**Background**

Tunnelling contractors line fresh rock with wet-mix sprayed concrete. They need a mobile shotcrete spraying manipulator on a road truck, with its own concrete pump, air and accelerator supply. Nobody should have to stand under unsupported rock. The truck backs up to the face. Mixer trucks arrive from its other end and can't pass it.

**Goals**

- From one stand, bring the nozzle tip 13 m above the floor, and 10 m to either side of the truck's centreline.
- Move the nozzle along a straight line of 2.5 m at 0.3 m/s, aim it square to walls and crown, and leave an even layer.
- Carry 150 kg (1.5 kN) of filled hose and jet reaction at the nozzle.
- Spray 20 m³/h, with 50 bar at the concrete pump, and supply 10 m³/min of air at 7 bar.
- Carry 2,500 l of accelerator.
- If the site's power fails, fold up and drive out.

**Constraints**

- Carrier: 8x4 chassis-cab, 32 t gross, frame 850 mm wide, cab roof 2.96 m high, power take-off with a 100 kW oil pump.
- On the road: at most 4.0 m high, 2.55 m wide without mirrors, and 12 m long.
- Site supply: 400 V three-phase from a 125 A socket up to 100 m away. Installed electric load at most 56 kW.
- Tunnel floors slope up to 5%. Rebound, dust and wash water are constant.
- Twelve machines a year, at a build cost of no more than €450,000 each with the truck.
- We are steel fabricators and hydraulic fitters. Our lathe takes 2 m between centres, and we have no foundry.

The designer's answer:

**What the tunnel and the road ask**

The hard load case is the arm stretched out level with 1.5 kN at the nozzle. The hard size is 4.0 m of road height, because arm, tanks and cab compete for it.

**Arm layout**

1. **Boom over the tail, pump ahead of the cab.** A pump at the tail would stand between boom and face, where no mixer can reach it. A DN100 pipe therefore runs back along the truck's frame toward the tail, and a hose goes on from there to the boom.

2. **One telescopic boom.** It is 4,785 mm from pivot to tip and extends by 2,800. A fixed boom of 7,585 would have to lie at 3.5° to clear the full length of the cab roof, which lifts the lance on its tip to 4.2 m. The telescope lies at 2.5° between two tanks.

3. **A lance for the straight line.** Steering slew, telescope and yaw together could draw the line, but every error would show in the layer. A beam that slides 3,080 mm needs one motor. It costs about 23 kNm of the boom's load.

4. **A well in the cab roof.** On the road the cradle reaches down to 2,811 mm, below the 2,960 roof. Without the well the truck would exceed 4.1 m.

5. **Lift cylinder sunk through the slewing ring.** Its foot pin lies at 1,730 mm. Standing on the turret floor it would lie at 2,005 or higher, and would raise everything by 275.

**Holding 1.5 kN at 12 m**

6. **Lift.** Nozzle load 18 kNm, head 10, lance and cradle 37, boom and cylinders 28: about 95 kNm with estimated masses. A 140 mm bore at 210 bar pushes 323 kN. On a lever of 390 mm that is 126 kNm at level. At 70° the lever falls to 255, but the load falls by more than half.

7. **Boom sections.** Cold-formed S355 tubes, 200 x 300 x 6 and 160 x 260 x 6. The full 95 kNm on the outer tube's 492 cm³ gives 193 MPa. The inner tube carries about 45 kNm at the mouth, or 131 MPa. Fatigue at the welded saddle and hose hangers has still to be calculated. High-strength steel would save mass that the 32 t chassis doesn't need saved.

8. **Slide pads.** At full stretch the pads are 640 mm apart, so the upper heel pad presses with 45 / 0.64 = 70 kN. A 10 mm doubler backs the wall over the outer part of its track, where the load is high. Heel pads are PA6, mouth pads bronze.

9. **Telescope cylinder.** Bore 100, rod 63, push limited to 71 kN at 90 bar. Pinned only at its ends it would buckle at roughly 50 kN. A bronze guide in the inner boom leaves 3.77 m of rod free, good for 113 kN by Euler.

10. **Slew.** A bought ball ring and a hobbed pinion give 3,400 x 134 / 23 = 19.8 kNm. A 5% slope takes 5 kNm, and starting within a second about 7.

11. **Pitch and yaw.** The pitch cylinder (bore 100) pushes with 165 kN on a lever of at least 89 mm: 14.6 kNm against just under 14, on estimated masses and before friction. That is too close: at this lower end, too, the controller must stop the lance 0.5 m short, which isn't provided yet. A twin-worm drive yaws the lance and locks itself.

12. **Stroke.** A cylinder of this stroke would hang more than 3 m of barrel and as much rod on the boom's tip. A stretched roller chain under the beam weighs 16 kg. Its motor pulls 700 Nm / 0.076 m = 9.2 kN; an upright lance needs about 3.5 kN.

13. **Head.** Two equal 900 Nm swivels roll and tilt the nozzle. The hose pulling sideways 330 mm behind the tilt axis asks 1.5 x 0.33 = 0.5 kNm. Its end lies up to 435 mm from the roll axis, which asks 0.65 kNm. An eccentric of 10.5 mm throw, 150 mm from a gimbal, swings the jet round an 8° cone to spread the layer.

14. **Standing.** Two rear jacks 3,050 mm apart, on ball feet, work with the front wheels. About 17 t of truck on the 1.04 m half track gives 173 kNm against the arm's 95. Four jacks would add cost and mass for margin that isn't needed.

**Concrete, air and power**

15. **Twin-piston pump with a swing tube.** Pistons of 180 mm at 300 mm/s move 27 m³/h during a stroke. Changeovers and 90% filling leave about 22. At 50 bar each piston needs 127 kN; its 90 mm ram gives 159 at 250 bar. At the arm's 210 bar it would give 133, and friction would eat those 6 kN. Port relief valves keep jacks, outriggers and shift cylinders, which share the pump's oil, at 210. The 6 mm pipe wall sees 43 MPa at 50 bar and 53 with the line blocked, which leaves thickness for wear.

16. **Split power.** A 55 kW electric motor drives pump and arm. The compressor needs some 75 kW more, which a 125 A socket can't add, so it runs off the truck's power take-off.

17. **Power failure.** A 3 kW pump on the truck's batteries stows boom and legs.

**Hoses and cables**

18. The 20 m concrete hose hangs in an open U at the tail, from which the boom draws what it needs. The trailing cable is 130 m long and sized for work while wound in five layers. Valve banks sit near their motions, each with a driver board on a CAN bus. Holding valves lock the lift, telescope and pitch cylinders if a hose bursts.

**Making twelve a year**

- **Frames, turret, cradle, hopper:** sawn tube and laser- or plasma-cut plate, welded. Cut-outs over rolled tube have 2 mm of room. Ring seats and the pin bores in the plates are machined after welding.
- **Swing tube:** a casting would need a bought pattern for twelve pieces a year. The cost aim decides for mitred tube with a turned journal.
- **Cylinders:** turned caps and glands on steel tube, with collars bored after welding. The telescope rod is 3.8 m long, too long for our lathe, so it is cut from chromed bar and only chamfered and tapped. Its barrel, at 2.9 m, is too long as well, so a shop that can bore its collar must be found.
- **Hoods and trays:** laser-cut and folded sheet.
- **Lance cover:** vacuum-formed ASA, since its tool is cheap enough for this volume.
- **Wear parts:** wear-steel plate and ring, bronze bushes.
- **Bought:** truck, slewing ring, yaw drive, swivels, motors, compressor, valves, pump rams, elbows, plastic tanks, and the electrics except the valve driver boards.

**Order of assembly**

1. Weld the subframe with pedestal, outrigger box and tank stand; bolt it to the truck.
2. Fit legs, compressor, power pack, cabinet and tanks.
3. Lay the rear pipes, mount the pump, and join the two.
4. Fit the reel.
5. Bolt on ring, pinion and turret with its lift cylinder.
6. Nest the booms round the telescope cylinder and pin them on.
7. Add cradle, lance and head, then hoses and cables.

**Service:** six screws free the nozzle tip. With a spacer out, each concrete piston draws back into the water box and lifts out. Shims take up the cutting ring's wear.

**Check against the brief**

- 13 m high: met, 14.8 m with the lance upright, and still 14.3 m with it stopped 0.5 m short. With the lance level it is 11.0 m.
- 10 m to each side: met, 12.5 m to the left. To the right the level boom must point at least 12° astern for its hose hanger to pass the reel; at 20° it still reaches 11.8 m. Hose clearance there is to be tested. The controller keeps the boom off the reel and its live cable, by the slew's encoder and the boom's inclinometer.
- Straight line: met, 3.08 m at 0.4 m/s. Aim: roll 360°, tilt ±120°. Even layer: to be tested.
- 1.5 kN at the nozzle: met by lift, by pitch only with the lance stopped short, and by yaw not surely even then. With the cradle on end and the lance full out, yaw would take about 11 kNm, over its rated 9.6 but under its peak of 13. Pitch would have almost nothing in hand at its upper end with the lance turned back, about 9.3 of 9.6 kNm before friction, so that pose is to be tested. In the first pose the controller stops the lance 0.5 m short, and in the second it must be made to: 3.5 kN x 0.5 m takes off 1.75 kNm, and leaves a 2.58 m line. Yaw then takes 11 - 1.75 = 9.25 of its 9.6 kNm on estimated masses, so lance and head are to be weighed first. If they are heavier, they must be lightened or the yaw drive enlarged.
- 20 m³/h: about 22 calculated, to be tested. 50 bar: takes 127 of the ram's 159 kN before friction, to be tested. A ram has a quarter of its piston's area, so a blocked line sees 250 / 4 = 62.5 bar: elbows, reducer, couplings and hose ends are bought for 85, and the welded pipes' 6 mm wall sees 53 MPa. The delivery cylinders' 7.5 mm wall then bears 6.25 x 180 / 15 = 75 MPa. The line pulls on the hopper's outlet wall with 110 kN, which bends it between the hopper's sides with 55 x (0.284 - 0.076) = 11.4 kNm; 500 mm of its height, less the bore, has 78 cm³, so it sees about 146 MPa. The inlet wall is only 20 mm thick and takes the ram's whole 159 kN. Whether it bears that, with wear plate and flanges to stiffen it, has still to be worked out.
- Air: met at the compressor, 12 m³/min at 7 bar; the loss in the hose, only 38 mm outside, is to be worked out before its bore is fixed, and the pressure left at the nozzle is to be tested. Accelerator: met, 2,900 l.
- Folding without mains: provided, time to be tested.
- Chassis: about 23.4 t with full tanks, within 32 t. Axle loads are to be weighed, as the pump hangs ahead of the front axle.
- Road size: height and length met, 3.97 m and about 10.2 m; width not surely. Height has 30 mm in hand, width nothing: the stowed feet span 2.55 m, and the lock bolts' play lets each stand 4 mm further out. The foot plates must become smaller.
- Electric load: just inside by calculation, with the oil pump's limiter set to 51 kW: 51 x 59 / 55 + 1 kW of controls = 55.7 of 56 kW, at some cost in speed. So little in hand proves nothing: if the motor draws more, the limiter must be set lower. At its full 55 kW the motor would draw nearer 59 with its losses, and miss. The draw, and 20 m³/h at 50 bar, are to be tested at that setting: the ram alone takes 127 kN x 0.3 m/s = 38 kW, before losses, agitator and arm. Current is 100 A of 125.
- Socket at 100 m: met, with three turns left on the drum.
- 5% slope: slew torque met; stability about 1.7 by calculation, tipping to be tested.
- Rebound, dust and wash water: cabinet and valve boxes are IP66, but the slide pads of boom and lance lack scrapers, which must be added.
- Cost: not costed; a priced parts list has to be set against the €450,000. Tube, plate, the mitred swing tube and the formed cover serve it.
- Other weak spots: the truck's engine runs while spraying, so it is ordered with a particle filter, and the tunnel's ventilation must be sized for it. The concrete hose has only about 0.6 m to spare in its worst pose, and its U lies on the ground and must be hung up by hand for the road. That misses the need that nobody stands under unsupported rock. A 24 V winch must lift it instead, so that nobody goes toward the face for it. Its place, its pull and the way of its rope to the U under the tail have to be worked out, and whether one lift brings the whole U clear of road and tail lamps is to be tried. The hopper's rim is 1.64 m high, which some mixer chutes may not clear; the buyer has to be asked for their height.

**A hose on the ground and a wall without its sum**

The model that follows doesn't have the winch, the smaller foot plates, the scrapers or the lance's stops for both ends of the pitch yet. These and the sums for the hopper's inlet wall and the boom's welds hold up its release.

design.py (build123d, millimetres) builds the pieces and their assembly, and ends with product, the parts list, where each made piece names the folder of its shop programs. Its other words: bodies: what moves as one, the first standing still; joins: how the copies of a body hold; joints: a tree, each at 0 in the pose drawn; loops: pins that close a linkage; couples: gears, screws, belts and cables; cables: drawn only; order: each copy with the way it comes from, and how far; show: about six seconds of the product at work; carries: the load of its use; yearly: how many are made in a year; spec: the ratings, loads, sizes and flows of such a product; drives: what moves each axis; tools: tool points with their payload. Part 1 of 7:

FILE: design.py
"""Truck-mounted shotcrete robot: slewing telescopic boom, stroking lance, nutating nozzle, pump and supply.

x is the truck's right, y runs forward from the last axle. Each link has a frame of its own, with x outward along it.
"""

import math
from contextlib import contextmanager
from functools import cache, wraps

from build123d import *


# ---------------------------------------------------------------- sizes

SLEW, LIFT, YAW, TILT = 235, 35, 7, -62
ROAD_LIFT = 2.5  # on the road the boom lies forward between the tanks, the lance level and its head rolled down: 3970 high and 2550 wide

SLIP = 0.3  # play of a piece in the cut-out that it is welded into
TUBE_FIT = 2  # the same on a hollow section as rolled, EN 10219
FORK_FIT = 3  # by which a fork that is welded on such a section may fall short
SPACER = (22, 5)  # tube round an M10 bolt
PLUG_GRIP, SLEEVE_GRIP = 0.08, 1.5  # of a plastic plug in its tube, and of a rubber sleeve on its shaft

# Truck
AXLES = (0, 1350, 4150, 5850)
TYRE_R, TYRE_W, RIM_R, RIM_OFFSET, DISC_T, STUD_CIRCLE = 535, 300, 286, 165, 14, 335
HUB_X = (920, 920, 1191, 1191)
DRUM_L, STUB_AXLE_D = 250, 100
FRAME_X, FRAME_Z, FRAME_Y = 425, (790, 1060), (-640, 7290)
FRONT_PLATE_Y, FRONT_BOLTS = 7310, [(x, z) for x in (-385, -200, 200, 385) for z in (620, 930)]
CAB_X, CAB_Y, CAB_FLOOR, CAB_SILL, CAB_TOP = 1225, (5200, 7290), 1200, 1070, 2960
CAB_WELL_X, CAB_WELL_Y, CAB_WELL_Z = 280, (6050, 6350), 2740  # the roof is let down for the cradle, as on crane trucks
LINE_WAY_X, LINE_WAY_Z = 650, (915, 1110)  # through bumper and cab, for the lines along the frame
SIDE_WINDOW = ((5960, 2660, 50), (6100, 2010, 50), (7080, 1900, 50), (6990, 2660, 90))
BEACON_AT, BEACON_FOOT, BEACON_D, BEACON_Z = (950, 5400, 2945), 90, 150, (230, 420)
SCREEN_X, SCREEN_Z, GLASS_T = 1040, (1950, 2680), 8
FUEL_TANK, FUEL_TANK_R, FUEL_STRAPS, FUEL_FILLER_Y = ((660, 2100, 500), (1235, 2910, 1020)), 90, (2220, 2700), 2450

# Subframe and deck
RAIL, RAIL_X, RAIL_Y = (80, 160, 6), 385, (-640, 5120)
DECK_Z, DECK_T, DECK_X, DECK_Y = 1220, 8, 1240, (1980, 5120)
DECK_TOP = DECK_Z + DECK_T
BEARER, DECK_ARM = (60, 60, 6), (60, 100, 6)
ARM_Y, CROSS_Y = (-560, 675, 1800, 2260, 2775, 3600, 5060), (-560, -100, 820, 1800, 3600, 5060)
REEL_ARMS, KNEE = ARM_Y[1:3], (360, 270, 30)  # the arms under the reel; length, depth and toes of the knee under the nearer one
SHEAR_Y, HANGER_Y, SHEAR_T, SHEAR_TOP = (675, 3300, 5000), -520, 12, 1115
SHEAR_BOLTS = [(y, z) for y in (-70, 70) for z in (870, 980)]
HANGER_BOLTS = [(HANGER_Y + y, z) for y in (-70, 0, 70) for z in (870, 925, 980)]  # M20: they lead the jacks' load into the truck's frame
FENDER_X, FENDER_Y, FENDER_LIP = 440, -610, 1140
FLAP_W, FLAP_Z, FLAP_BOLTS = 700, (780, 1200), [(x, 1170) for x in (-280, 0, 280)]

# Tail: outriggers, lamp bar, compressor
LEG_X, LEG_Y, LEG_Z, LEG_SLIDE = 1525, -760, 690, 450  # stowed, the feet span 2550
LEG_BOX, LEG_BOX_X, LEG_BEAM, LEG_BEAM_L, LEG_END_T = (200, 250, 12.5), 980, (170, 220, 10), 920, 20
LEG_COLLAR, LEG_COLLAR_T, LEG_COLLAR_X = (280, 390), 25, (515, 947)  # where the drawn-out beam bears: at its heel and at the mouth
LOCK_X, LOCK_PIN, LOCK_HOLE, LOCK_TRAVEL, SLIDE_POST_PLAY = 880, 16, 24, 16, 6
JACK_TUBE, JACK_Z, JACK_CAP_T, JACK_OUT, JACK_STROKE, JACK_ROD = (180, 180, 8), (520, 1255), 15, 400, 550, 70
JACK_BOLTS, JACK_PORT_Z, SLIDE_PORT_Y = [(x, y) for x in (-38, 38) for y in (-38, 38)], 1140, -55
FOOT_D, FOOT_T, FOOT_BOLTS, SLIDE_PIN_X = 400, 20, [(x, y) for x in (-62, 62) for y in (-62, 62)], 40
FOOT_SEAT, FOOT_BALL, FOOT_BALL_Z, FOOT_TILT = 220, 64, 62, 10
BAR, BAR_X, BAR_Y, BAR_Z = (60, 160, 4), 1130, -1520, 690
LAMP_X, LAMP_Z, MARKER_Z, LAMP_CARRIER_T = 850, 690, 490, 6
LAMP_BOLTS, MARKER_BOLTS = [(x, LAMP_Z + 95) for x in (-200, 200)], [(x, MARKER_Z) for x in (-260, 260)]
HOOD_Y, HOOD_Z, HOOD_BOLTS = (-1500, -870), (800, 1720), [(-950, 860), (-1400, 860), (-950, 1080)]
HOOD_WAYS = ((150, 1450), (360, 1300), (-330, 1200))  # air, oil, leads
HOOD_SLOT, HOOD_SLOT_PITCH, TAIL_STOP_AT = (330, 36), 55, (-1420, 1200)
AIR_OUTLET_Y, AIR_VALVE_L = 275, 160
COMPRESSOR_Y, COMPRESSOR_FLOOR_T, COMPRESSOR_BOLTS = -1180, 15, [(x, y) for x in (-340, 340) for y in (-230, 230)]

# Deck units
HOUSE_Y, HOUSE_TOP, HOUSE_T, HOUSE_SIDE_T = (2250, 3300), 2600, 3, 6
HOUSE_BOLTS, GRILLE, GRILLE_Z = (-1100, -550, 0, 550, 1100), (820, 600), (1590, 2215)
GRILLE_WINDOW, GRILLE_SLOT, GRILLE_PITCH, GRILLE_ROWS = (750, 530), (230, 20), (245, 28), 18
GRILLE_BOLTS = [(x, y) for x in (-392, 392) for y in (-282, 282)]
MOTOR_AT, MOTOR_BOLTS = (-660, 2520), [(x, y) for x in (-175, 175) for y in (-203, 203)]  # IEC 250M feet
OIL_PUMP_BOLTS = [(x, y) for x in (-57, 57) for y in (-57, 57)]  # SAE C four-bolt flange
OIL_TANK, OIL_TANK_AT, OIL_TANK_LEG = (1000, 380, 800), (-100, 3060), 120
OIL_TANK_BOLTS = [(x, y) for x in (-545, 545) for y in (-140, 140)]
SUCTION_X, SUCTION_BORE, RETURN_X, FILLER_X, BAFFLE_X, BAFFLE_H, FILTER_H = (220, 420), 63, -380, 380, -40, 560, 90  # along the oil tank
COOLER_AT, COOLER_BOLTS = (1136, 2775), [(x, y) for x in (-115, 15) for y in (-415, 415)]
COOLER_CORE, COOLER_X, COOLER_SEAL_T = (800, 580), (-10, 80), 20
DECK_VALVES_X, DECK_VALVES_Y, HOUSE_WAY, HOUSE_WAY_R, HOUSE_WAY_Z = 640, (2450, 2780), (350, 220), 40, 1510
STANDBY_AT, STANDBY_BOLTS = (170, 2335), [(x, y) for x in (-120, 120) for y in (-62, 62)]
DECK_WAYS, REMOTE_AT, REMOTE_BOLTS = ((-520, 3430), (-150, 2330), (800, 3720)), (-1040, 4890), [(x, 0) for x in (-120, 120)]
DOSING_AT, DOSING_BOLTS = (660, -20), [(x, y) for x in (-130, 130) for y in (-170, 170)]
STAND, STAND_Y, STAND_TOP, POST_IN, STAND_BEAMS = (80, 80, 4), (3510, 5070), 1946, 14, 5
BULKHEAD_X, TANK_ROOM = (-1000, -550, 550, 1000), 11  # posts ahead of the tanks; room beside a moulded tank, which pads fill
REST_X, REST_Y, REST_T, REST_PAD = 90, STAND_Y[0] - STAND[0] / 2, 10, (200, 60, 12)  # carries the boom on the road
TANK, TANK_R, WATER_TANK_R, TANK_WALL, TANK_X = (940, 1530, 1080), 110, 60, 8, 775
TANK_BOSS, TANK_VALVE = 35, (100, 45)  # reach of the valve's corner, and of its hose tail
OUTLET_IN, OUTLET_WAY, STRAP_LUG_H, STRAP_BOLT_Z = 210, 90, 56, 32  # each tank empties through its floor
TRAY_T, STRAP_Y, STRAP_W, STRAP_T = 4, (3670, 4910), 60, 3
TANK_PAD, TRAY_PAD, TANK_STOP_H, TRAY_LIP = (280, 60, 16), (700, 60, 16), 130, 150
WATER_TANK, WATER_AT, WATER_BOLTS = (620, 1000, 500), (800, 4320), [(x, y) for x in (-350, 350) for y in (-300, 300)]
CABINET, CABINET_AT, CABINET_BOLTS = (800, 580, 250), (-900, 4320), [(x, z) for x in (-430, 430) for z in (50, 200)]
SWITCHGEAR = {  # place, width, height, depth
    "Main switch": ((300, 130), 110, 160, 110), "Soft starter": ((110, 90), 160, 280, 190), "Power supply": ((-100, 160), 130, 125, 130),
    "Safety relay": ((-270, 160), 45, 100, 115), "Relay module": ((-345, 160), 50, 100, 100), "Controller": ((220, -175), 220, 120, 50),
}
CABINET_BOARDS, CABINET_WAYS, STOP_BUTTON = ((-20, -200), (-230, -200), (-230, -60)), ((130, 60), (-10, 60), (-95, 110), (-95, 190)), (-270, 160)

DOOR_UNITS = {"Stop button": STOP_BUTTON, "Isolator handle": SWITCHGEAR["Main switch"][0], "Antenna": SWITCHGEAR["Controller"][0]}
EARTH_AT, EARTH_STUD, CABINET_FOOT_T = (-950, 3760), (330, -20), 4

# Cable reel
REEL_AT, REEL_D, REEL_W, DRUM_D, WOUND_D, REEL_SHEET = (1010, 1120, 2190), 1600, 300, 1100, 1540, 3
SPOKE, SPOKES, SPOKE_START, REEL_RIM_D, REEL_HUB_D, REEL_SHAFT_D = (25, 25, 2.5), 12, 8, 30, 120, 70
REEL_RIM_WALL, RIM_ARCS, DRUM_GAP, DRUM_WAY, DRUM_WAY_Z = 2.5, 3, 1, 60, 110
REEL_STAND_X, REEL_STAND_T, REEL_SHELF, REEL_SHAFT_END = (510, 730), 20, 115, 340
PLUG_AT = (-1650, 1950, 65)
FLANGE_BEARING_BOLTS = [(x, y) for x in (-76, 76) for y in (-76, 76)]  # UCF214
REEL_BORE, REEL_FLAT, REEL_FLAT_L, REEL_DRIVE_L, REEL_DRIVE_CIRCLE, INSERT_SCREW_Z = 46, 30, 155, 130, 280, 65
SLIP_RING_D, SLIP_RING_L, SLIP_RING_CIRCLE, TERMINAL_Z = 170, 170, 196, 120
TRAILING_D, REEL_WAY, CLEAT_R, CLEAT_T, CLEAT_PAD, CLEAT_BOLTS = 40, (427, 203), 310, 10, (50, 110, 12), [(0, y) for y in (-39, 39)]

# Concrete pump, in a frame on the swing tube's axis, x toward the outlet
PUMP_AT, PUMP_FLOOR, PUMP_FOOT_T, PUMP_TRAY_T = (390, 7970, 1000), -370, 10, 10
HOPPER_L, HOPPER_T, WALL_T, HOPPER_TOP = 500, 12, 20, 470  # the grate lies 150 over the paddles
HOPPER_SIDE = ((152, -339), (284, -207), (284, 100), (394, HOPPER_TOP))
OUTLET_WALL_T, OUTLET_RIB, OUTLET_RIB_Z = 40, (660, 80, 15), 285  # they take the line's thrust, 110 kN when it is blocked
OUTLET_FACE = HOPPER_L + OUTLET_WALL_T
BARREL_Y, BARREL_Z, PUMP_BORE, PUMP_TUBE_D, PUMP_TUBE_L, PUMP_STROKE = 110, -170, 180, 195, 670, 600
PUMP_FLANGE_T, GASKET_GAP, PUMP_FLANGE_BOLTS = 22, 4, [(x, y) for x in (-86, 86) for y in (-86, 86)]
WATER_BOX_L, WATER_BOX_Y, WATER_BOX_FLOOR, TROUGH_T, WEB_T, BACK_T = 200, 227, -310, 12, 25, 40
DRIVE_L, DRIVE_PILOT, DRIVE_BOLTS, DRAIN_Y = 715, 112, [(x, y) for x in (-55, 55) for y in (-55, 55)], 110
BACK_TOOLING = [(y, z) for y in (-252, 252) for z in (-60, -260)]  # hold the plate for milling
PISTON_AT, PUMP_ROD, PUMP_ROD_L, CORE_L, DOG_BONE_L = (-190, -490), 50, 770, 80, 130
ROD_FLANGE, ROD_FLANGE_T, SPACER_FLANGE_T, ROD_CIRCLE = 106, 20, 15, 78
DUMP_D, DUMP_RING_T, DUMP_BOLT_Y, GATE_T, GATE_GAP = 180, 50, 135, 12, 4
WEAR_T, WEAR_BOLTS, PORT_D = 20, [(-235, -170), (-120, -45), (120, -45), (235, -170)], 160
SWING_R, SWING = math.hypot(BARREL_Y, BARREL_Z), math.degrees(math.atan2(BARREL_Y, -BARREL_Z))
ARM_X, ARM_T, JOURNAL_X, JOURNAL_D, JOURNAL_L, OUTLET_X = 45, 25, 400, 150, 95, 600
OUTLET_D, OUTLET_CIRCLE, OUTLET_BUSH, JOURNAL_SEALS, GREASE_X, GREASE_AT = 206, 238, 174, (425, 481), 458, (95, 30)
CUTTING_RING_D, SOCKET_D, SOCKET_L, JOURNAL_FLANGE_T, JOURNAL_PLAY = 200, 216, 17, 20, 0.15
SWING_D, SWING_BOSS_D, SWING_BOSS_L, SWING_SQUARE, SWING_FILLET, SWING_HUB_R = 90, 120, 116, 70, 5, 75
LEVER_PINS, SHIFT_ANCHOR, SHELF_SLOPE, SHELF_L = (36, 150), (416, 30), 14, 330  # each cylinder has an arm of 129 or more: 3.4 kNm at both ends of its swing
ANCHOR_D, STUB_D, STUB_L, EYE_D, EYE_W, EYE_BUSH = 45, 30, 26, 62, 25, (35, 39)
HUB_D, HUB_L, HUB_PILOT, HUB_SCREW_Z, SHIM_PACK, SHAFT_WASHER, THRUST_PLAY = 120, 75, 20, 52, 4, (110, 12), 0.1
AGITATOR_Z, AGITATOR_GAP, AGITATOR_HUB_L, AGITATOR_BAR = 200, 25, 95, 50
PADDLE_W, PADDLE_T, PADDLE_PITCH, PADDLES = 130, 15, 45, {"Paddle": (200, 154), "Short paddle": (300, 100)}  # place and reach; they pass 20 to 30 over the swing tube
PUMP_FOOT_BOLTS, GRATE_BOLTS = [(42, -260), (42, 260)], [(x, y) for x in (-WALL_T / 2, HOPPER_L + OUTLET_WALL_T / 2) for y in (-330, 330)]
GRATE_T, GRATE_MOUNT, GRATE_SLOT, GRATE_PITCH, GRATE_ROWS, GRATE_RIM, VIBRATOR_X = 8, 40, (220, 40), (236, 52), 14, (480, 740, 120, 4), -80
LEVER_GUARD, LEVER_GUARD_BOLTS = (-235, 485, 260, -55), [(y, 290) for y in (-400, -130, 130, 400)]  # back, half width, top, floor
GUARD_WAYS = [(y, 52) for y in (-329, 329)]
PUMP_TRAY_X, PUMP_TRAY_Y, PUMP_ARM_X = (-1660, 600), 360, 295
PUMP_COVER_X, PUMP_COVER_BOLTS = (-1500, -240), [(x, y) for x in (-1420, -1100, -320) for y in (-320, 320)]
HEAD_LAMP_X, HEAD_LAMP_Z = [s * 880 - PUMP_AT[0] for s in (1, -1)], -322

# Delivery line, DN100
PIPE_D, PIPE_WALL, ELBOW_R, ELBOW_LEAD = 114.3, 6, 180, 30
ELBOW_L = ELBOW_R + ELBOW_LEAD
PIPE_X, PIPE_Z, PIPE_END, REDUCER_L = 1170, 1320, 500, 1000  # on the right fender
LOW_PIPE_X, RISE_Y, PIPE_WELL = 540, 1920, ((430, 1840), (1175, 2185))  # along the truck's frame, and up through the deck
COLLAR, WELD_END_L = (127, 17), 45  # the standard end of a DN100 concrete pipe
HOSE_COLLAR, HOSE_NECK, HOSE_BORE, HOSE_END_L = 97, 89, 76, 150  # the same of a DN75 pipe or hose
SHELL_LUG, SHELL_BOLT_Y, CLAMP_LUG, CLAMP_BOLT_Y = 17, {"Coupling shell": 88, "Hose shell": 70}, 10, 74
PIPE_CLAMPS_LOW, PIPE_CLAMPS_HIGH, CLAMP_REACH = (3050, 4450, 5250, 6480), (-330, 1450), 100

# Slew: a ring with outer teeth, and the pinion behind it
SLEW_Y, PEDESTAL_Z, PEDESTAL_T, PEDESTAL_ENDS, SLEW_PLATE_T = 350, 1790, 12, (-330, 330), 25
SOLE, SOLE_TAPER = (76, 1400, 20), 120  # spans both webs of a rail
SLEW_TOP, SEAT_DEPTH, SEAT_PLAY = PEDESTAL_Z + SLEW_PLATE_T, 3, 0.2  # the seats of both rings are milled after welding, and centre them
RING_Z, RING_H, RING_BORE, RACE_D, RING_D, RING_CIRCLES, RING_BOLTS = SLEW_TOP - SEAT_DEPTH, 106, 560, 670, 770, (610, 730), 24
MODULE, RING_TEETH, PINION_TEETH, BACKLASH, PINION_W = 6, 134, 23, 0.6, 64
PINION_Y, GEARMOTOR_BOLTS, SPLINE = -MODULE * (RING_TEETH + PINION_TEETH) / 2, (12, 190, 15), (8, 62, 72, 12, 0.6)  # count, circle, first angle; count, diameters, width, corner
TOOLING_D, SLEW_TOOLING, TURRET_TOOLING = 9, 1020, 850  # four holes on a circle hold each plate for milling
PINION_GUARD_X, PINION_GUARD_Y, PINION_GUARD_H, PINION_GUARD_BOLTS = 95, (-570, -405), 94, [(x, -500) for x in (-120, 120)]

# Turret, x outward
TURRET_Z, TURRET_BASE_T, CHEEK_Y, CHEEK_T = RING_Z + RING_H - SEAT_DEPTH, 25, 135, 20
TURRET_FLOOR = TURRET_Z + TURRET_BASE_T
PIVOT, LIFT_FOOT, TURRET_FRONT, TURRET_BACK = (100, 2820), (80, 1730), 405, -590
KEY_WAY, KEY_WAY_AT = 40, (0, RING_CIRCLES[0] / 2)  # passes over each screw of the inner ring as the turret slews
TURRET_VALVES_AT, TURRET_BOX_AT, TURRET_LAMP_AT = (-270, 2130), (-170, 2520), (720, 2570)
CHEEK_WAY, CHEEK_WAY_SIZE, CHEEK_WAY_R = (10, 2175), (120, 250), 50
HOSE_ARM_AT, HOSE_ARM_D, HOSE_ARM_WALL, HOSE_ARM_RISE, LAMP_BRACKET_T = (180, 2890), 40, 4, 20, 12

# Boom, from its pivot
OUTER, OUTER_X, INNER, INNER_X = (200, 300, 6), (-450, 3880), (160, 260, 6), (240, 4225)
TIP_X, TELESCOPE_STROKE, PLATE_T = 4785, 2800, 15
LIFT_EYE, TELESCOPE_FOOT, TELESCOPE_EYE, PITCH_FOOT = (330, -225), (160, 0), (4165, 0), (3885, -270)
PAD, PAD_R, PAD_CHAMFER, PAD_BOLTS, PAD_BACK = (100, 90, 13.5), 6, 1.5, (-25, 25), 75  # pads are skimmed to suit each pair of tubes
MOUTH_PAD, HEEL_PAD, BOOM_PAD_BACK, HEEL_FRAME, PAD_WEAR = (170, 145), (150, 134), 100, 10, 4.5
DOUBLER, DOUBLER_X = (170, 10), (850, 3400)  # over the track of the upper heel pad
HANGER_X, BOOM_SENSOR_X, WIRE_SENSOR_X = (950, 2500), 1250, 3350
REST_Z = round(PIVOT[1] + (REST_Y - REST_PAD[1] / 2 - SLEW_Y - PIVOT[0]) * math.tan(math.radians(ROAD_LIFT)) - OUTER[1] / 2 - REST_PAD[2] - 0.5)

# Pins and cylinders
BOSS_D, CRADLE_BOSS_D = 110, 90
BIG_PIN, SMALL_PIN, PIN_PLAY, PIN_PROUD, KEEPER_DEPTH, KEEPER_T = 70, 50, 0.1, 16, 8, 8
KEEPER_BOLTS = [(20, -30), (20, 30)]
BUSH_SEAT, BUSH_L, BUSH_FLANGE, BUSH_GRIP, END_PLAY = {90: 100, 70: 82, 50: 60}, {90: 55, 70: 55, 50: 35}, 3, 0.09, 0.5
GREASE_WAY = {70: 90, 50: 62}  # from the end of a pin to the room between its bushes
BIG_RAM = dict(bore=140, tube=165.1, rod=80, pin=BIG_PIN, eye=130, flat=51, flange=215, circle=188, screw=12, grip=15)
SMALL_RAM = dict(bore=100, tube=115, rod=63, pin=SMALL_PIN, eye=110, flat=44, flange=142, circle=122, screw=8, grip=10)
CAP_L, SPIGOT_L, COLLAR_L, GLAND_L, PISTON_L, ROD_SEAT, PORT_BOSS_D, PORT_IN = 30, 10, 40, 30, 70, 18, 22, 15
ROD_LEAD, LONG_ROD_LEAD = (2, 6), 3  # the cone that leads a rod through its seals: depth and length; the chamfer of one that is too long for the lathe
PISTON_SEAL, ROD_SEAL, WIPER, SEAT_SEAL, SEAL_SQUEEZE = (7, 12), (6, 10), (4, 6), (2.3, 4), 0.16  # depth and width of the grooves
O_RING_CORD, BORING_STOCK = 3, 2  # stock on the diameter of a bore that is cut after welding
HOLDING_VALVE, HOLDING_PORT_Y = (44, 60, 34), 15
LIFT_RAM, TELESCOPE_RAM, PITCH_RAM = (502, 866), (TELESCOPE_STROKE, TELESCOPE_EYE[0] - TELESCOPE_FOOT[0]), (405, 730)  # stroke, closed length

# Cradle, from the tip pin
CRADLE_Y, CRADLE_T, CRADLE_TOP, CRADLE_X, CRADLE_W, SKIRT_T = 42, 20, 150, (170, 740), 350, 6
PITCH_EYE, YAW_X, LANCE_Z, CRADLE_BOX_AT = (156, -156), 360, 685, (345, 135)
YAW_DRIVE_H, YAW_PILOT, YAW_BORE, CRADLE_SENSOR_X = 105, 80, 64, 680
YAW_RING_HOLES, YAW_CASE_HOLES = (128, (9, 27, 68, 90, 112, 153, 171)), (140, (9, 40, 75, 105, 140, 171))  # radius, and angles to each side

# Lance, from the beam's axis over the yaw drive
BEAM, BEAM_X, SLEEVE, SLEEVE_X, STROKE = (120, 120, 5), (-2520, 1750), (160, 160, 6), (-470, 620), (-1080, 2000)
LANCE_BASE_Z, LANCE_BASE_T, LANCE_SIDE_T, YOKE_T, YOKE_LAMP_Z = CRADLE_TOP + CRADLE_T + YAW_DRIVE_H - LANCE_Z, 20, 15, 12, 190
CHAIN_Z, CHAIN_PITCH, CHAIN_ROLLER, SPROCKET_TEETH, CHAIN_TAKE_UP = -160, 31.75, 19, 15, 35  # 20B-1
CHAIN_W, CHAIN_H, CHAIN_WINDOW = (19.6, 38, 41), 26.4, (54, 40)  # between the plates, over them and over the pins, ISO 606
SPROCKET_R = CHAIN_PITCH * SPROCKET_TEETH / (2 * math.pi)
SPROCKET_Z, MOTOR_SHAFT, MOTOR_FLANGE_BOLTS = CHAIN_Z - SPROCKET_R, 32, [(x, y) for x in (-48, 48) for y in (-48, 48)]
BUFFER_AT, SWITCH_AT, SWITCH_L, TAIL_BOLTS = (20, -112), (-42, -115), 50, [(x, y) for x in (-30, 30) for y in (-30, 30)]
COVER, COVER_AT, COVER_WALL, COVER_RIM, COVER_R, COVER_LEAN = (1080, 500, 220), (-10, -120), 3.5, 28, 70, (75, 45)
COVER_ROOT_R, WASHER_T, COVER_BOLTS = 10, 1.6, [(x, y) for x in (-420, -140, 140, 420) for y in (-239, 239)]
LANCE_VALVES_AT, PANEL_Y, PANEL_T, PANEL_BOLTS = (40, -110), 135, 6, [(x, z) for x in (-250, 330) for z in (-175, -105)]

# Head
SWIVEL_L, SWIVEL_D, SWIVEL_FLANGE, SWIVEL_CIRCLE, OUTPUT_CIRCLE, SWIVEL_PLUG = 190, 140, 200, 175, 100, (-34, 88, 115)
BRACKET_T, BRACKET_Z, TILT_X, GUARD_Y = 10, -120, 135, 135
GUARD_BOLTS = [(x, y) for x in (55, 235) for y in (-80, 80)]
GIMBAL, GIMBAL_BLOCK, ROCKER_L, THROW, NOZZLE_Z, ROCKER_T = (75, 60), (60, 98), 150, 10.5, 110, 10
ROCKER_TUBE, ROCKER_GAP, TRUNNION, SPIGOT = (100, 40, 4), 48, (28, 15), (20, 10)  # the gimbal bears the swivels' peak torque
NUTATION = math.degrees(math.asin(THROW / ROCKER_L))
CRANK_PLATE_X, SMALL_MOTOR_BOLTS, DOWEL_GRIP = -135, (-40, 40), 0.04
CRANK_BEARING, CRANK_BEARING_X, BEARING_GRIP = (45, 68, 12), -112, 0.02  # 61909
NOZZLE_BORE, NOZZLE_D, NOZZLE_CIRCLE, NOZZLE_TAIL, AIR_RING_L, TIP_L, TIP_BORE = 62, 76, 126, 100, 60, 400, 45
NOZZLE_FLANGE, NOZZLE_SPACER_L, HOLDER_T = 148, AIR_RING_L + 5, 12
HEAD_HOOD_R, HEAD_HOOD_Z, HEAD_HOOD_X, HEAD_HOOD_BOLTS, AIR_PORT = 92, 173, (-145, 110), [(x, y) for x in (-100, 70) for y in (-115, 115)], 210

# Electrics
BOX, BOX_BOLTS, BOX_LID_BOLTS = (360, 240, 100), [(x, y) for x in (-140, 140) for y in (-85, 85)], [(x, y) for x in (-170, 170) for y in (-110, 110)]
BOX_GLANDS, BOARD, BOARD_LIFT, SMALL_WAY, BIG_WAY = (-100, -50, 0, 50, 100), (150, 80, 1.6), 12, 70, 110
BOX_TERMINALS = ((-50, -31), (-22, -31), (4, -31), (24, 32), (55, -31))  # CAN, switches, CAN, valves, supply
BOARD_BOLTS = [(x, y) for x in (-70, 70) for y in (-35, 35)]
VALVE_BOLTS, SENSOR_BOLTS, PUMP_STOP_X, PUMP_VALVES_X = [(x, y) for x in (-170, 170) for y in (-40, 40)], (-45, 45), -400, -1220
SECTIONS, INLET_X, PLUG_X, PORT_Z = (-100, -50, 0, 50, 100), -135, 135, 115

# Materials and finishes
S355, S235, CRMO, SHAFT, WEAR = "structural steel S355", "mild steel S235", "alloy steel 42CrMo4", "hardened shaft steel", "wear steel 450 HB"
IRON, BRONZE, STAINLESS = "cast iron", "phosphor bronze", "stainless steel 304"
NAVY, SKY, SLATE, DUSTY, DARK, BLACK = "#24365e paint", "#68a9d8 paint", "#5a6d77 paint", "#666c78 paint", "#3a322d paint", "#1d1f24 paint"
STEEL_BLUE, PALE, WHITE, ZINC, RUBBER = "#7f8fb0 paint", "#c4c6ca paint", "#e9e9ec paint", "zinc steel", "black rubber"

# ---------------------------------------------------------------- sketches and features

X, Y, Z, ORIGIN = Vector(1, 0, 0), Vector(0, 1, 0), Vector(0, 0, 1), Vector(0, 0, 0)
PITCH = {3: 0.5, 4: 0.7, 5: 0.8, 6: 1, 8: 1.25, 10: 1.5, 12: 1.75, 14: 1.5, 16: 2, 18: 1, 20: 2.5, 24: 2, 33: 2, 48: 2}
CLEAR = {3: 3.4, 4: 4.5, 5: 5.5, 6: 6.6, 8: 9, 10: 11, 12: 13.5, 16: 17.5, 20: 22}
BELOW, ABOVE = (Align.CENTER, Align.CENTER, Align.MAX), (Align.CENTER, Align.CENTER, Align.MIN)
PIECES, FEATURES, building = {}, {}, []


def piece(**entry):
    """Enters make_<piece> in the list of pieces, and keeps the holes and sections that it is built from."""

    def enter(function):
        name = function.__name__[5:].replace("_", " ").capitalize()
        PIECES[name] = entry if "bought" in entry else {"folder": function.__name__[5:], **entry}

        @cache
        @wraps(function)
        def build():
            building.append(FEATURES.setdefault(name, []))
            part = function()
            threads = [f["thread"] for f in building.pop() if "thread" in f]
            if threads and "bought" in entry:
                entry["threads"] = threads
            return part

        return build

    return enter


def made(material, finish, **more):
    return piece(material=material, finish=finish, **more)


def bought(what, finish, kg, **more):
    return piece(bought=what, finish=finish, grams=round(kg * 1000), **more)


def polar(radius, angle):
    return radius * math.cos(math.radians(angle)), radius * math.sin(math.radians(angle))


def circle_of(count, diameter, start=0):
    return [polar(diameter / 2, start + 360 * k / count) for k in range(count)]


def grid(columns, rows, pitch):
    return [((i - (columns - 1) / 2) * pitch[0], (j - (rows - 1) / 2) * pitch[1]) for i in range(columns) for j in range(rows)]


def shifted(points, by):
    return [(p[0] + by[0], p[1] + by[1]) for p in points]


def joined(arcs):
    """The face inside arcs (start, middle, end), with straight lines between them."""
    edges = []
    for (start, middle, end), (following, _, _) in zip(arcs, arcs[1:] + arcs[:1]):
        if (end - start).length > 1e-6:
            edges.append(Edge.make_three_point_arc(start, middle, end))
        if (following - end).length > 1e-6:
            edges.append(Edge.make_line(end, following))
    return Face(Wire(edges))


def outline(*corners):
    """A polygon; a corner (x, y, r) is rounded."""
    points, arcs = [Vector(c[0], c[1]) for c in corners], []
    for k, (corner, p) in enumerate(zip(corners, points)):
        r, a, b = corner[2] if len(corner) > 2 else 0, (points[k - 1] - p).normalized(), (points[(k + 1) % len(points)] - p).normalized()
        half = math.radians(a.get_angle(b)) / 2
        arcs.append((p + a * r / math.tan(half), p + (a + b).normalized() * (r / math.sin(half) - r), p + b * r / math.tan(half)) if r else (p, p, p))
    return joined(arcs)


def wrap(*circles):
    """The outline round circles (x, y, r), anticlockwise; it passes inside one with a negative r."""
    circles, normals, arcs = [(Vector(c[0], c[1]), c[2] if len(c) > 2 else 0) for c in circles], [], []
    for (p, r), (q, s) in zip(circles, circles[1:] + circles[:1]):
        normals.append(math.atan2(q.Y - p.Y, q.X - p.X) - math.acos((r - s) / (q - p).length))
    for k, (p, r) in enumerate(circles):
        turn = (normals[k] - normals[k - 1]) % math.tau - (math.tau if r < 0 else 0)
        arcs.append(tuple(p + Vector(math.cos(a), math.sin(a)) * r for a in (normals[k - 1], normals[k - 1] + turn / 2, normals[k])))
    return joined(arcs)


def rect(x0, y0, x1, y1, r=0):
    return outline((x0, y0, r), (x1, y0, r), (x1, y1, r), (x0, y1, r))


def centred(w, h, r=0, at=(0, 0)):
    return rect(at[0] - w / 2, at[1] - h / 2, at[0] + w / 2, at[1] + h / 2, r)


def disc(d, at=(0, 0)):
    return Face(Wire.make_circle(d / 2, Plane(origin=(*at, 0))))


def strip(points, t, r):
    """The section of a folded sheet: one face runs through the points, the metal lies to their left, r is the inside radius (or one for each bend)."""
    points, inside = [Vector(*p) for p in points], (0, *r, 0) if isinstance(r, tuple) else [r] * len(points)
    ways = [(b - a).normalized() for a, b in zip(points, points[1:])]
    building[-1].append(dict(kind="strip", points=points, t=t, radii=list(inside)))
    near, far = [], []
    for p, r, a, b in zip(points, inside, ways[:1] + ways, ways + ways[-1:]):
        q, turn = p + Z.cross(a + b) * t / (1 + a.dot(b)), a.cross(b).Z
        radii = (0, 0) if abs(turn) < 1e-9 else (r + t, r) if turn > 0 else (r, r + t)
        near.append((p.X, p.Y, radii[0]))
        far.append((q.X, q.Y, radii[1]))
    return outline(*near, *far[::-1])


def gear_outline(teeth):
    """Involute teeth of 20 degrees, one on +x, with the root that the hob's round corner leaves."""
    pitch, pressure, corner, steps = MODULE * teeth / 2, math.radians(20), 0.2 * MODULE, 6 if teeth < 40 else 1
    depth, tip, flank = 1.25 * MODULE - corner, pitch + MODULE, []
    land = math.pi * MODULE / 4 + BACKLASH / 4 - depth * math.tan(pressure) - corner / math.cos(pressure)
    for k in range(steps + 1):
        lean = (math.pi / 2 - pressure) * k / steps
        x, y = depth * math.tan(lean) + corner * math.sin(lean), pitch - depth - corner * math.cos(lean)
        flank.append((math.hypot(x, y), math.pi / teeth - math.atan2(x, y) + (depth * math.tan(lean) - land) / pitch))
    involute = lambda r: math.tan(a := math.acos(pitch * math.cos(pressure) / r)) - a
    for r in [flank[-1][0] + (tip - flank[-1][0]) * (k + 1) / (steps + 1) for k in range(steps + 1)]:
        flank.append((r, (math.pi * MODULE - BACKLASH) / (4 * pitch) + involute(pitch) - involute(r)))
    return outline(*(polar(r, 360 * k / teeth + s * math.degrees(a)) for k in range(teeth) for s in (-1, 1) for r, a in flank[::-s]))


def plate(face, t, z=0):
    extrude(Pos(0, 0, z) * face, amount=t, dir=Z)


def window(*faces, plane=Plane.XY):
    extrude([plane * f for f in faces], amount=9000, both=True, mode=Mode.SUBTRACT)


def prism(face, plane, start, end, mode=Mode.ADD):
    extrude(plane.offset(start) * face, amount=end - start, dir=plane.z_dir, mode=mode)


def block(a, b, mode=Mode.ADD):
    with Locations((Vector(*a) + Vector(*b)) / 2):
        Box(*(abs(u - v) for u, v in zip(a, b)), mode=mode)


def rod(d, a, b, mode=Mode.ADD):
    with Locations(Plane(origin=a, z_dir=Vector(b) - Vector(a))):
        Cylinder(d / 2, (Vector(b) - Vector(a)).length, align=ABOVE, mode=mode)


def turned(*corners):
    """Revolves (diameter, z) about z; a corner (diameter, z, c) is chamfered."""
    points, profile = [Vector(c[0] / 2, c[1]) for c in corners], []
    for k, (corner, p) in enumerate(zip(corners, points)):
        ends = [p + (points[j % len(points)] - p).normalized() * corner[2] for j in (k - 1, k + 1)] if len(corner) > 2 else [p]
        profile += [(e.X, e.Y) for e in ends]
    building[-1].append(dict(kind="profile", points=profile))
    revolve(Plane.XZ * outline(*profile), Axis.Z)


def box_tube(section, length):
    """Cold-formed hollow section along z."""
    w, h, wall = section
    building[-1].append(dict(kind="stock", section=dict(type="box", w=w, h=h, wall=wall, r=2 * wall), length=length))
    plate(centred(w, h, 2 * wall), length)
    window(centred(w - 2 * wall, h - 2 * wall, wall))


def round_stock(d, length, wall=0):
    building[-1].append(dict(kind="stock", section=dict(type="tube", d=d, wall=wall) if wall else dict(type="round", d=d), length=length))
    plate(disc(d), length)
    if wall:
        window(disc(d - 2 * wall))


def square_stock(w, length):
    building[-1].append(dict(kind="stock", section=dict(type="rect", w=w, h=w), length=length))
    plate(centred(w, w), length)


def holes(d, points, depth, way=Z, kind="hole", **more):
    """Holes from the face that looks along way; a point (x, y) lies on top of a plate that is depth thick."""
    points = [Vector(*(*p, depth)[:3]) for p in points]
    with Locations(*(Plane(origin=p + way * 0.5, z_dir=way) for p in points)):
        Cylinder(d / 2, depth + 0.5, align=BELOW, mode=Mode.SUBTRACT)
    for p in points:
        building[-1].append(dict(kind=kind, d=d, at=p, way=way, depth=depth, **more))
        if kind == "tap":
            building[-1][-1]["thread"] = {"male": False, "d": d, "pitch": PITCH[d], "from": list(p), "to": list(p - way * depth)}
    return points


def drill_point(d, p, way, depth):
    rod(d, p, p - way * depth, Mode.SUBTRACT)
    with Locations(Plane(origin=p - way * depth, z_dir=-way)):
        Cone(d / 2, 0, 0.3 * d, align=ABOVE, mode=Mode.SUBTRACT)


def reamed(d, points, depth, way=Z, blind=False):
    for p in holes(d, points, depth, way, "ream", blind=blind):
        if blind:
            drill_point(d - 0.2, p, way, depth + 0.5)


def tapped(m, points, depth, way=Z, blind=False, drilled=0):
    """Tapped holes; the tap drill of a blind one goes three pitches deeper, or as deep as drilled says."""
    drilled = drilled or depth + 3 * PITCH[m]
    for p in holes(m, points, depth, way, "tap", blind=blind and drilled):
        if blind:
            drill_point(m - PITCH[m], p, way, drilled)


def countersunk(m, points, depth, sunk=0.3):
    """For ISO 10642 screws, whose heads lie so far under the face."""
    head = round(2.24 * m + 2 * sunk, 1)
    with Locations(*holes(CLEAR[m], points, depth, Z, "sink", head=head)):
        Cone(CLEAR[m] / 2, head / 2, (head - CLEAR[m]) / 2, align=BELOW, mode=Mode.SUBTRACT)


def stud(m, a, b):
    """The threaded end of a bought part."""
    rod(m, a, b)
    building[-1].append(dict(kind="stud", thread={"male": True, "d": m, "pitch": PITCH[m], "from": list(a), "to": list(b)}))


def flat(x, z0, z1, turn=0, r=0):
    """A milled flat on the +x side of a round piece, or so many degrees further round; it runs out in fillets of r."""
    building[-1].append(dict(kind="flat", x=x, z=(z0, z1), turn=turn, r=r))
    window(rect(x, z0, 200, z1, r), plane=Plane.XZ.rotated((0, 0, turn)))


KEYS = {32: (10, 3.3), 65: (18, 4.4)}  # DIN 6885: width, depth in the hub


def keyway(d, z0, z1):
    building[-1].append(dict(kind="keyway", w=KEYS[d][0], to=d / 2 + KEYS[d][1], z=(z0, z1)))
    block((0, -KEYS[d][0] / 2, z0), (d / 2 + KEYS[d][1], KEYS[d][0] / 2, z1), Mode.SUBTRACT)


def keyed_shaft(d, z0, z1):
    rod(d - 0.04, (0, 0, z0), (0, 0, z1))
    block((0, 0.02 - KEYS[d][0] / 2, z0 + 2), (d / 2 + KEYS[d][1] - 0.3, KEYS[d][0] / 2 - 0.02, z1 - 2))


def spline_outline(play=0):
    """ISO 14 straight spline; with play it is the shaft's."""
    count, small, large, width, corner = SPLINE
    half, inner, outer = (width - play) / 2, (small - play) / 2, (large - 10 * play) / 2
    root, crest = (math.sqrt(r**2 - half**2) for r in (inner, outer))
    at = lambda k, x, y: (Rot(0, 0, 360 * k / count) * Pos(x, y)).position
    face = joined([arc for k in range(count) for arc in ((at(k, crest, -half), at(k, outer, 0), at(k, crest, half)), (at(k, root, half), at(k + 0.5, inner, 0), at(k + 1, root, -half)))])
    return face.fillet_2d(corner, [v for v in face.vertices() if Vector(v).length > outer - 1])


def tube_window(section, at=(0, 0)):
    """The cut-out that slides over a hollow section, which lies on its lower edge."""
    return centred(section[0] + TUBE_FIT, section[1] + TUBE_FIT, 2 * section[2], (at[0], at[1] + (TUBE_FIT - SLIP) / 2))


def tube_filler(section):
    """The plate that is welded into its end."""
    return centred(*(s - 2 * section[2] - TUBE_FIT for s in section[:2]), section[2] + 1, (0, (SLIP - TUBE_FIT) / 2))


def keeper_holes(centre, pin, angle):
    """Where the keeper plate of a pin is screwed on; angle is the side that it lies on."""
    places = [(Rot(0, 0, angle) * Pos(pin / 2 - KEEPER_DEPTH + 0.2 + x, y)).position for x, y in KEEPER_BOLTS]
    return shifted([(p.X, p.Y) for p in places], centre)


def pin_seat(centre, pin, angle, t):
    reamed(pin, [centre], t)
    tapped(10, keeper_holes(centre, pin, angle), t)


def walls(section, z, offsets=(0,), across=0):
    """Points on the four faces of a hollow section, each with the way that its face looks."""
    return [([way * size / 2 + Z.cross(way) * across + Z * (z + o) for o in offsets], way) for size, ways in zip(section, ((X, -X), (Y, -Y))) for way in ways]


# ---------------------------------------------------------------- standard parts

HEXAGON = {5: (8, 3.5, 4.7), 6: (10, 4, 5.2), 8: (13, 5.3, 6.8), 10: (16, 6.4, 8.4), 12: (18, 7.5, 10.8), 16: (24, 10, 14.8), 20: (30, 12.5, 18)}  # flats, head, nut
CAP_HEAD = {3: 5.5, 4: 7, 5: 8.5, 6: 10, 8: 13, 10: 16, 12: 18, 16: 24, 20: 30}
STANDARD = {"Bolt": "ISO4017", "Screw": "ISO4762", "Countersunk screw": "ISO10642", "Set screw": "ISO4026", "Nut": "ISO4032"}


@cache
def make_fastener(name):
    kind, _, size = name.rpartition(" M")
    m, length = (*map(int, size.split("x")), 0)[:2]
    with BuildPart() as part:
        if kind in ("Bolt", "Nut"):
            with BuildSketch():
                RegularPolygon(HEXAGON[m][0] / 2, 6, major_radius=False)
            extrude(amount=HEXAGON[m][1 if kind == "Bolt" else 2])
        elif kind == "Screw":
            Cylinder(CAP_HEAD[m] / 2, m, align=ABOVE)
        elif kind == "Countersunk screw":
            Cone(m / 2, 1.12 * m, 0.62 * m, align=BELOW)
        if kind == "Nut":
            window(disc(m))
        else:
            Cylinder(m / 2, length, align=BELOW)
        if kind not in ("Bolt", "Nut"):
            with BuildSketch(Plane.XY.offset(m if kind == "Screw" else 0)):
                RegularPolygon(m * (0.4 if kind == "Screw" else 0.25), 6, major_radius=False)
            extrude(amount=-m / 2, mode=Mode.SUBTRACT)
    return part.part

# ---------------------------------------------------------------- the truck, bought whole

TRUCK = "8x4 chassis-cab truck, 32 t, 315/80 R22.5, with diesel particle filter, power take-off and its 100 kW oil pump, tank and valve"


@bought(TRUCK, BLACK, 7000)
def make_truck_chassis():
    z0, z1 = FRAME_Z
    with BuildPart() as part:
        for s in (-1, 1):
            channel = [(s * x, z) for x, z in ((FRAME_X, z0), (FRAME_X, z1), (345, z1), (345, z1 - 10), (415, z1 - 10), (415, z0 + 10), (345, z0 + 10), (345, z0))]
            prism(outline(*channel), Plane.XZ, -FRAME_Y[1], -FRAME_Y[0])
            prism(outline((-90, 600), (675, 650), (1440, 600), (1440, 660), (675, 770), (-90, 660)), Plane.YZ, s * 490 - 45, s * 490 + 45)  # bogie spring
            block((s * 345, 560, 560), (s * 535, 790, z0))
            for y in AXLES[2:]:
                prism(outline((y - 750, 760), (y, 580), (y + 750, 760), (y + 750, z0), (y, 680), (y - 750, z0)), Plane.YZ, s * 385 - 40, s * 385 + 40)
                block((s * 345, y + 700, 770), (s * FRAME_X, y + 750, z0 + 5))
        for y in (HANGER_Y, *SHEAR_Y, 7150):
            block((-415, y - 110, z0 + 10), (415, y + 110, z1 - 10))
        for y, x in zip(AXLES, HUB_X):
            rod(150, (DRUM_L - x, y, TYRE_R), (x - DRUM_L, y, TYRE_R))
            rod(STUB_AXLE_D - 0.1, (40 - x, y, TYRE_R), (x - 40, y, TYRE_R))
        for y in AXLES[:2]:
            rod(420, (0, y - 170, TYRE_R), (0, y + 170, TYRE_R))  # differential
        rod(110, (0, 0, TYRE_R + 60), (0, 4700, 800))  # propeller shaft
        block((-240, 4600, 640), (240, 5500, 1040))  # gearbox
        block((-340, 5500, 640), (340, 6400, CAB_FLOOR))  # engine
        block((-400, 6400, 660), (400, 7050, 1050))
        block((-FRAME_X, 7270, 540), (FRAME_X, FRONT_PLATE_Y, 1000))
        for y in FUEL_STRAPS:
            block((FRAME_X, y - 30, 800), (FUEL_TANK[0][0] - 3, y + 30, 920))
        block((-1150, 2150, 560), (-FRAME_X, 2900, 1000))  # batteries and air tanks
        for s in (-1, 1):
            tapped(16, [(s * FRAME_X, y0 + y, z) for y0 in SHEAR_Y for y, z in SHEAR_BOLTS], 30, X * s)
            tapped(20, [(s * FRAME_X, y, z) for y, z in HANGER_BOLTS], 40, X * s)
        tapped(8, [(FRAME_X, y + s, PUMP_AT[2] - CLAMP_REACH) for y in PIPE_CLAMPS_LOW for s in SENSOR_BOLTS], 10, X)
        tapped(20, [(x, FRONT_PLATE_Y, z) for x, z in FRONT_BOLTS], 35, Y)
    return part.part


def cab_side(inset=0):
    y0, y1 = CAB_Y
    return outline((y0, CAB_FLOOR), (6400, CAB_FLOOR), (6560, CAB_SILL), (y1, CAB_SILL), (y1, 1880, 400), (y1 - 130, CAB_TOP - 40, 260), (y0, CAB_TOP, 120))


def screen_place():
    """On the sloping front of the cab, z outward."""
    slope = Vector(0, -130, CAB_TOP - 40 - 1880).normalized()
    return Plane(origin=Vector(0, CAB_Y[1], 1880) + slope * 440, x_dir=-X, z_dir=X.cross(slope) * -1)


@bought(TRUCK, WHITE, 1150)
def make_truck_cab():
    with BuildPart() as part:
        prism(cab_side(), Plane.YZ, -CAB_X, CAB_X)
        fillet([e for s in (0, -1) for e in part.edges().group_by(Axis.X)[s] if e.center().Z > CAB_FLOOR + 50], 90)
        for a, b in ((CAB_X - GLASS_T, CAB_X + 1), (-CAB_X - 1, GLASS_T - CAB_X)):
            prism(outline(*SIDE_WINDOW), Plane.YZ, a, b, Mode.SUBTRACT)
            door = [(5880, 1300), (6450, 1300), (6600, 1130), (7170, 1130), (7170, 1880), (7060, 2740), (5880, 2740), (5880, 1315)]
            prism(strip(door, 12, 30), Plane.YZ, a, b, Mode.SUBTRACT)
            prism(rect(5990, 1560, 6190, 1630, 20), Plane.YZ, a, b, Mode.SUBTRACT)  # handle
            prism(rect(5330, 2790, 6900, 2820, 10), Plane.YZ, a, b, Mode.SUBTRACT)  # gutter
        prism(centred(2 * SCREEN_X, SCREEN_Z[1] - SCREEN_Z[0], 80), screen_place(), -GLASS_T, 20, Mode.SUBTRACT)
        for z in range(1200, 1700, 130):
            block((-750, CAB_Y[1] - 25, z), (750, CAB_Y[1] + 1, z + 70), Mode.SUBTRACT)  # grille
        prism(outline((CAB_Y[0] - 1, CAB_WELL_Z), (CAB_WELL_Y[0], CAB_WELL_Z, 100), (CAB_WELL_Y[1], CAB_TOP + 1), (CAB_Y[0] - 1, CAB_TOP + 1)), Plane.YZ, -CAB_WELL_X, CAB_WELL_X, Mode.SUBTRACT)
        for s in (-1, 1):
            block((s * FRAME_X, CAB_Y[0], LINE_WAY_Z[0]), (s * LINE_WAY_X, CAB_Y[1] + 1, LINE_WAY_Z[1]), Mode.SUBTRACT)
        rod(BEACON_FOOT, BEACON_AT, (*BEACON_AT[:2], CAB_TOP), Mode.SUBTRACT)
    return part.part


@bought(TRUCK, "#b5352a plastic", 1.5)
def make_truck_beacon():
    low, high = BEACON_Z
    with BuildPart() as part:
        turned((0, 0), (BEACON_FOOT, 0), (BEACON_FOOT, 25, 5), (24, 25), (24, low - 30), (BEACON_D, low), (BEACON_D, low + 40), (BEACON_D - 16, low + 40), (BEACON_D - 30, high, 25), (0, high))
    return part.part


@bought(TRUCK, "#20282c paint", 8)
def make_truck_window():
    with BuildPart() as part:
        plate(outline(*SIDE_WINDOW), GLASS_T)
    return part.part


@bought(TRUCK, "#20282c paint", 30)
def make_truck_windscreen():
    with BuildPart() as part:
        plate(centred(2 * SCREEN_X, SCREEN_Z[1] - SCREEN_Z[0], 80), GLASS_T, -GLASS_T)
    return part.part


@bought(TRUCK, "#2b3038 plastic", 120)
def make_truck_bumper():
    with BuildPart() as part:
        plate(outline((FRAME_X, 6560), (CAB_X, 6560), (CAB_X, CAB_Y[1], 120), (FRAME_X, CAB_Y[1])), CAB_SILL - 500, 500)
        for z in (560, 820):
            block((CAB_X - 200, 6640, z), (CAB_X + 1, 7050, z + 190), Mode.SUBTRACT)  # steps
        block((700, CAB_Y[1] - 15, 800), (1060, CAB_Y[1] + 1, 960), Mode.SUBTRACT)  # headlamp
        block((FRAME_X - 1, 7100, 500), (FRAME_X + 1, 7200, 530))
        block((FRAME_X, 6560, LINE_WAY_Z[0]), (LINE_WAY_X, CAB_Y[1], CAB_SILL), Mode.SUBTRACT)
        block((0, 7100, 500), (FRAME_X, 7200, 530))
        mirror(about=Plane.YZ)
    return part.part


@bought(TRUCK, "#2b3038 plastic", 5)
def make_truck_mirror():
    with BuildPart() as part:
        prism(rect(90, -220, 290, 220, 40), Plane.XZ, -45, 45)
        for z in (-150, 150):
            rod(30, (0, 0, z), (100, 0, z))
    return part.part


@bought(TRUCK, "#1f2633 plastic", 12)
def make_truck_mudguard():
    with BuildPart() as part:
        plate(disc(2 * TYRE_R + 130), 340, -170)
        window(disc(2 * TYRE_R + 110), rect(-700, -700, 700, -20))
        rod(36, (*polar(TYRE_R + 75, 142), 150), (*polar(TYRE_R + 75, 142), FRAME_X - 1040))
        rod(36, (*polar(TYRE_R + 75, 38), 150), (*polar(TYRE_R + 75, 38), FRAME_X - 1040))
    return part.part


@bought(TRUCK, "#c9c9c9 paint", 45)
def make_truck_fuel_tank():
    (x0, y0, z0), (x1, y1, z1) = FUEL_TANK
    with BuildPart() as part:
        prism(rect(x0, z0, x1, z1, FUEL_TANK_R), Plane.XZ, -y1, -y0)
        neck = Plane(origin=(x1 - FUEL_TANK_R, FUEL_FILLER_Y, z1 - FUEL_TANK_R), z_dir=X + Z)  # the filler looks out from under the deck
        prism(disc(80), neck, 60, 100)
        prism(disc(110), neck, 100, 122)
    return part.part


@bought(TRUCK, BLACK, 3)
def make_truck_tank_strap():
    (x0, _, z0), (x1, _, z1) = FUEL_TANK
    with BuildPart() as part:
        prism(rect(x0 - 3, z0 - 3, x1 + 3, z1 + 3, FUEL_TANK_R + 3), Plane.XZ, -35, 35)
        window(rect(x0, z0, x1, z1, FUEL_TANK_R), plane=Plane.XZ)
    return part.part


@bought(TRUCK, RUBBER, 65, material="rubber")
def make_truck_tyre():
    w = TYRE_W / 2
    tread = [c for z in (-75, -25, 25, 75) for c in ((TYRE_R, z - 6), (TYRE_R - 14, z - 4), (TYRE_R - 14, z + 4), (TYRE_R, z + 6))]
    wall = [(TYRE_R, w - 48), (TYRE_R - 5, w - 25), (TYRE_R - 22, w - 8), (TYRE_R - 60, w), (RIM_R + 110, w), (RIM_R + 60, w - 10), (RIM_R + 16, w - 35), (RIM_R, w - 35)]
    with BuildPart() as part:
        revolve(Plane.XZ * outline(*((r, -z) for r, z in wall[::-1]), *tread, *wall), Axis.Z)
    return part.part


@bought(TRUCK, "#8c8f90 paint", 42)
def make_truck_rim():
    near, far = TYRE_W / 2 - 35 - RIM_OFFSET, 35 - TYRE_W / 2 - RIM_OFFSET
    with BuildPart() as part:
        turned((282, 0), (400, 0), (540, near - 10), (556, near + 12), (2 * RIM_R + 30, near + 12), (2 * RIM_R + 30, near), (2 * RIM_R, near), (2 * RIM_R, far),
               (2 * RIM_R + 30, far), (2 * RIM_R + 30, far - 12), (550, far - 12), (530, near - 26), (394, -DISC_T), (282, -DISC_T))
        window(*(disc(44, p) for p in circle_of(10, 470, 18)))
    return part.part


@bought(TRUCK, "#8c8f90 paint", 84)
def make_truck_twin_rim():
    with BuildPart() as part:
        add(make_truck_rim())
        mirror(about=Plane.XY)
    return part.part


@bought(TRUCK, "#34373a paint", 95)
def make_truck_hub():
    with BuildPart() as part:
        turned((0, -39), (STUB_AXLE_D, -39), (STUB_AXLE_D, -DRUM_L), (390, -DRUM_L), (390, -DISC_T), (282, -DISC_T), (282, DISC_T), (372, DISC_T), (372, DISC_T + 4), (270, DISC_T + 4), (220, 50), (0, 50))
        with BuildSketch(Plane.XY.offset(DISC_T + 4)):
            with PolarLocations(STUD_CIRCLE / 2, 10):
                RegularPolygon(17, 6)
        extrude(amount=26)
    return part.part


# ---------------------------------------------------------------- subframe and deck


def sawn(section, length):
    with BuildPart() as part:
        box_tube(section, length)
    return part.part


def tube_plug(section):
    w, h, wall = section
    with BuildPart() as part:
        plate(centred(w, h, 2 * wall), 3)
        plate(centred(w - 2 * wall + PLUG_GRIP, h - 2 * wall + PLUG_GRIP, wall), 18, -18)
        prism(centred(w - 2 * wall - 5, h - 2 * wall - 5, wall / 2), Plane.XY, -18, 0, Mode.SUBTRACT)
    return part.part


@bought("tube plug 80 x 160", "black plastic", 0.05, material="HDPE")
def make_rail_plug():
    return tube_plug(RAIL)


@bought("tube plug 60 x 60", "black plastic", 0.018, material="HDPE")
def make_edge_plug():
    return tube_plug(BEARER)


@bought("tube plug 60 x 160", "black plastic", 0.045, material="HDPE")
def make_bar_plug():
    return tube_plug(BAR)


@bought("tube plug 80 x 80", "black plastic", 0.03, material="HDPE")
def make_stand_plug():
    return tube_plug(STAND)


@made(S355, NAVY)
def make_subframe_rail():
    return sawn(RAIL, RAIL_Y[1] - RAIL_Y[0])


@made(S355, NAVY)
def make_cross_tube():
    return sawn((80, 120, 6), 2 * RAIL_X - RAIL[0])


@made(S355, NAVY)
def make_deck_arm():
    return sawn(DECK_ARM, DECK_X - BEARER[0] - FRAME_X)


KNEE_CORNER = (FRAME_X + SHEAR_T, DECK_Z - DECK_ARM[1])


@made(S355, NAVY)
def make_arm_knee():
    """Leads the reel's weight from its arm to the shear plate, and the pump's from each of its arms to the back plate's upper bolts."""
    (length, depth, toe), (x, z) = KNEE, KNEE_CORNER
    with BuildPart() as part:
        plate(outline((x, z), (x, z - depth), (x + toe, z - depth), (x + length, z - toe), (x + length, z)), SHEAR_T)
    return part.part


EDGE_Y = ARM_Y[0] - BEARER[0] / 2


@made(S355, NAVY)
def make_edge_rail():
    return sawn(BEARER, DECK_Y[1] - EDGE_Y)


@made(S355, NAVY)
def make_shear_plate():
    with BuildPart() as part:
        plate(rect(-110, 830, 110, SHEAR_TOP, 20), SHEAR_T)
        holes(CLEAR[16], SHEAR_BOLTS, SHEAR_T)
    return part.part


def outlet_y(tank_size):
    return OUTLET_IN - tank_size[1] / 2


def deck_holes():
    """The places of all that is screwed to the deck, the housing's first."""
    house = [(x, y) for x in HOUSE_BOLTS for y in (HOUSE_Y[0] - 32, HOUSE_Y[1] + 32)]
    cabinet = [(CABINET_AT[0] - z, CABINET_AT[1] + x) for x, z in CABINET_BOLTS]
    valves = [p for y in DECK_VALVES_Y for p in shifted(VALVE_BOLTS, (DECK_VALVES_X, y))]
    small = shifted(COOLER_BOLTS, COOLER_AT) + shifted(STANDBY_BOLTS, STANDBY_AT) + shifted(REMOTE_BOLTS, REMOTE_AT) + [EARTH_AT]
    return house + cabinet + valves + shifted(WATER_BOLTS, WATER_AT) + shifted(OIL_TANK_BOLTS, OIL_TANK_AT) + small


@made(S235, NAVY)
def make_deck_plate():
    with BuildPart() as part:
        plate(rect(-DECK_X, DECK_Y[0], DECK_X, DECK_Y[1], 10), DECK_T)
        tapped(8, deck_holes(), DECK_T)
        holes(CLEAR[20], shifted(MOTOR_BOLTS, MOTOR_AT), DECK_T)
        window(*(disc(BIG_WAY, p) for p in DECK_WAYS), disc(OUTLET_WAY, (WATER_AT[0], WATER_AT[1] + outlet_y(WATER_TANK))), rect(*PIPE_WELL[0], *PIPE_WELL[1], 20))
    return part.part


def fender(units):
    """Section along the truck's length, extruded along its width."""
    width = DECK_X - FENDER_X
    with BuildPart() as part:
        plate(strip([(DECK_Y[0] - 2, DECK_TOP), (FENDER_Y, DECK_TOP), (FENDER_Y, FENDER_LIP)], DECK_T, 9), width)
        tapped(8, [(FENDER_Y, z, width / 2 + x) for x, z in FLAP_BOLTS], DECK_T, -X)
        if units:
            tapped(8, [(y, DECK_TOP, x - FENDER_X) for x, y in units], DECK_T, Y)
            (_, y), (x, far) = PIPE_WELL
            prism(rect(y, FENDER_X - x, far, 50, 20), Plane(origin=ORIGIN, x_dir=X, z_dir=Y), DECK_Z - 1, DECK_TOP + 1, Mode.SUBTRACT)
    return part.part
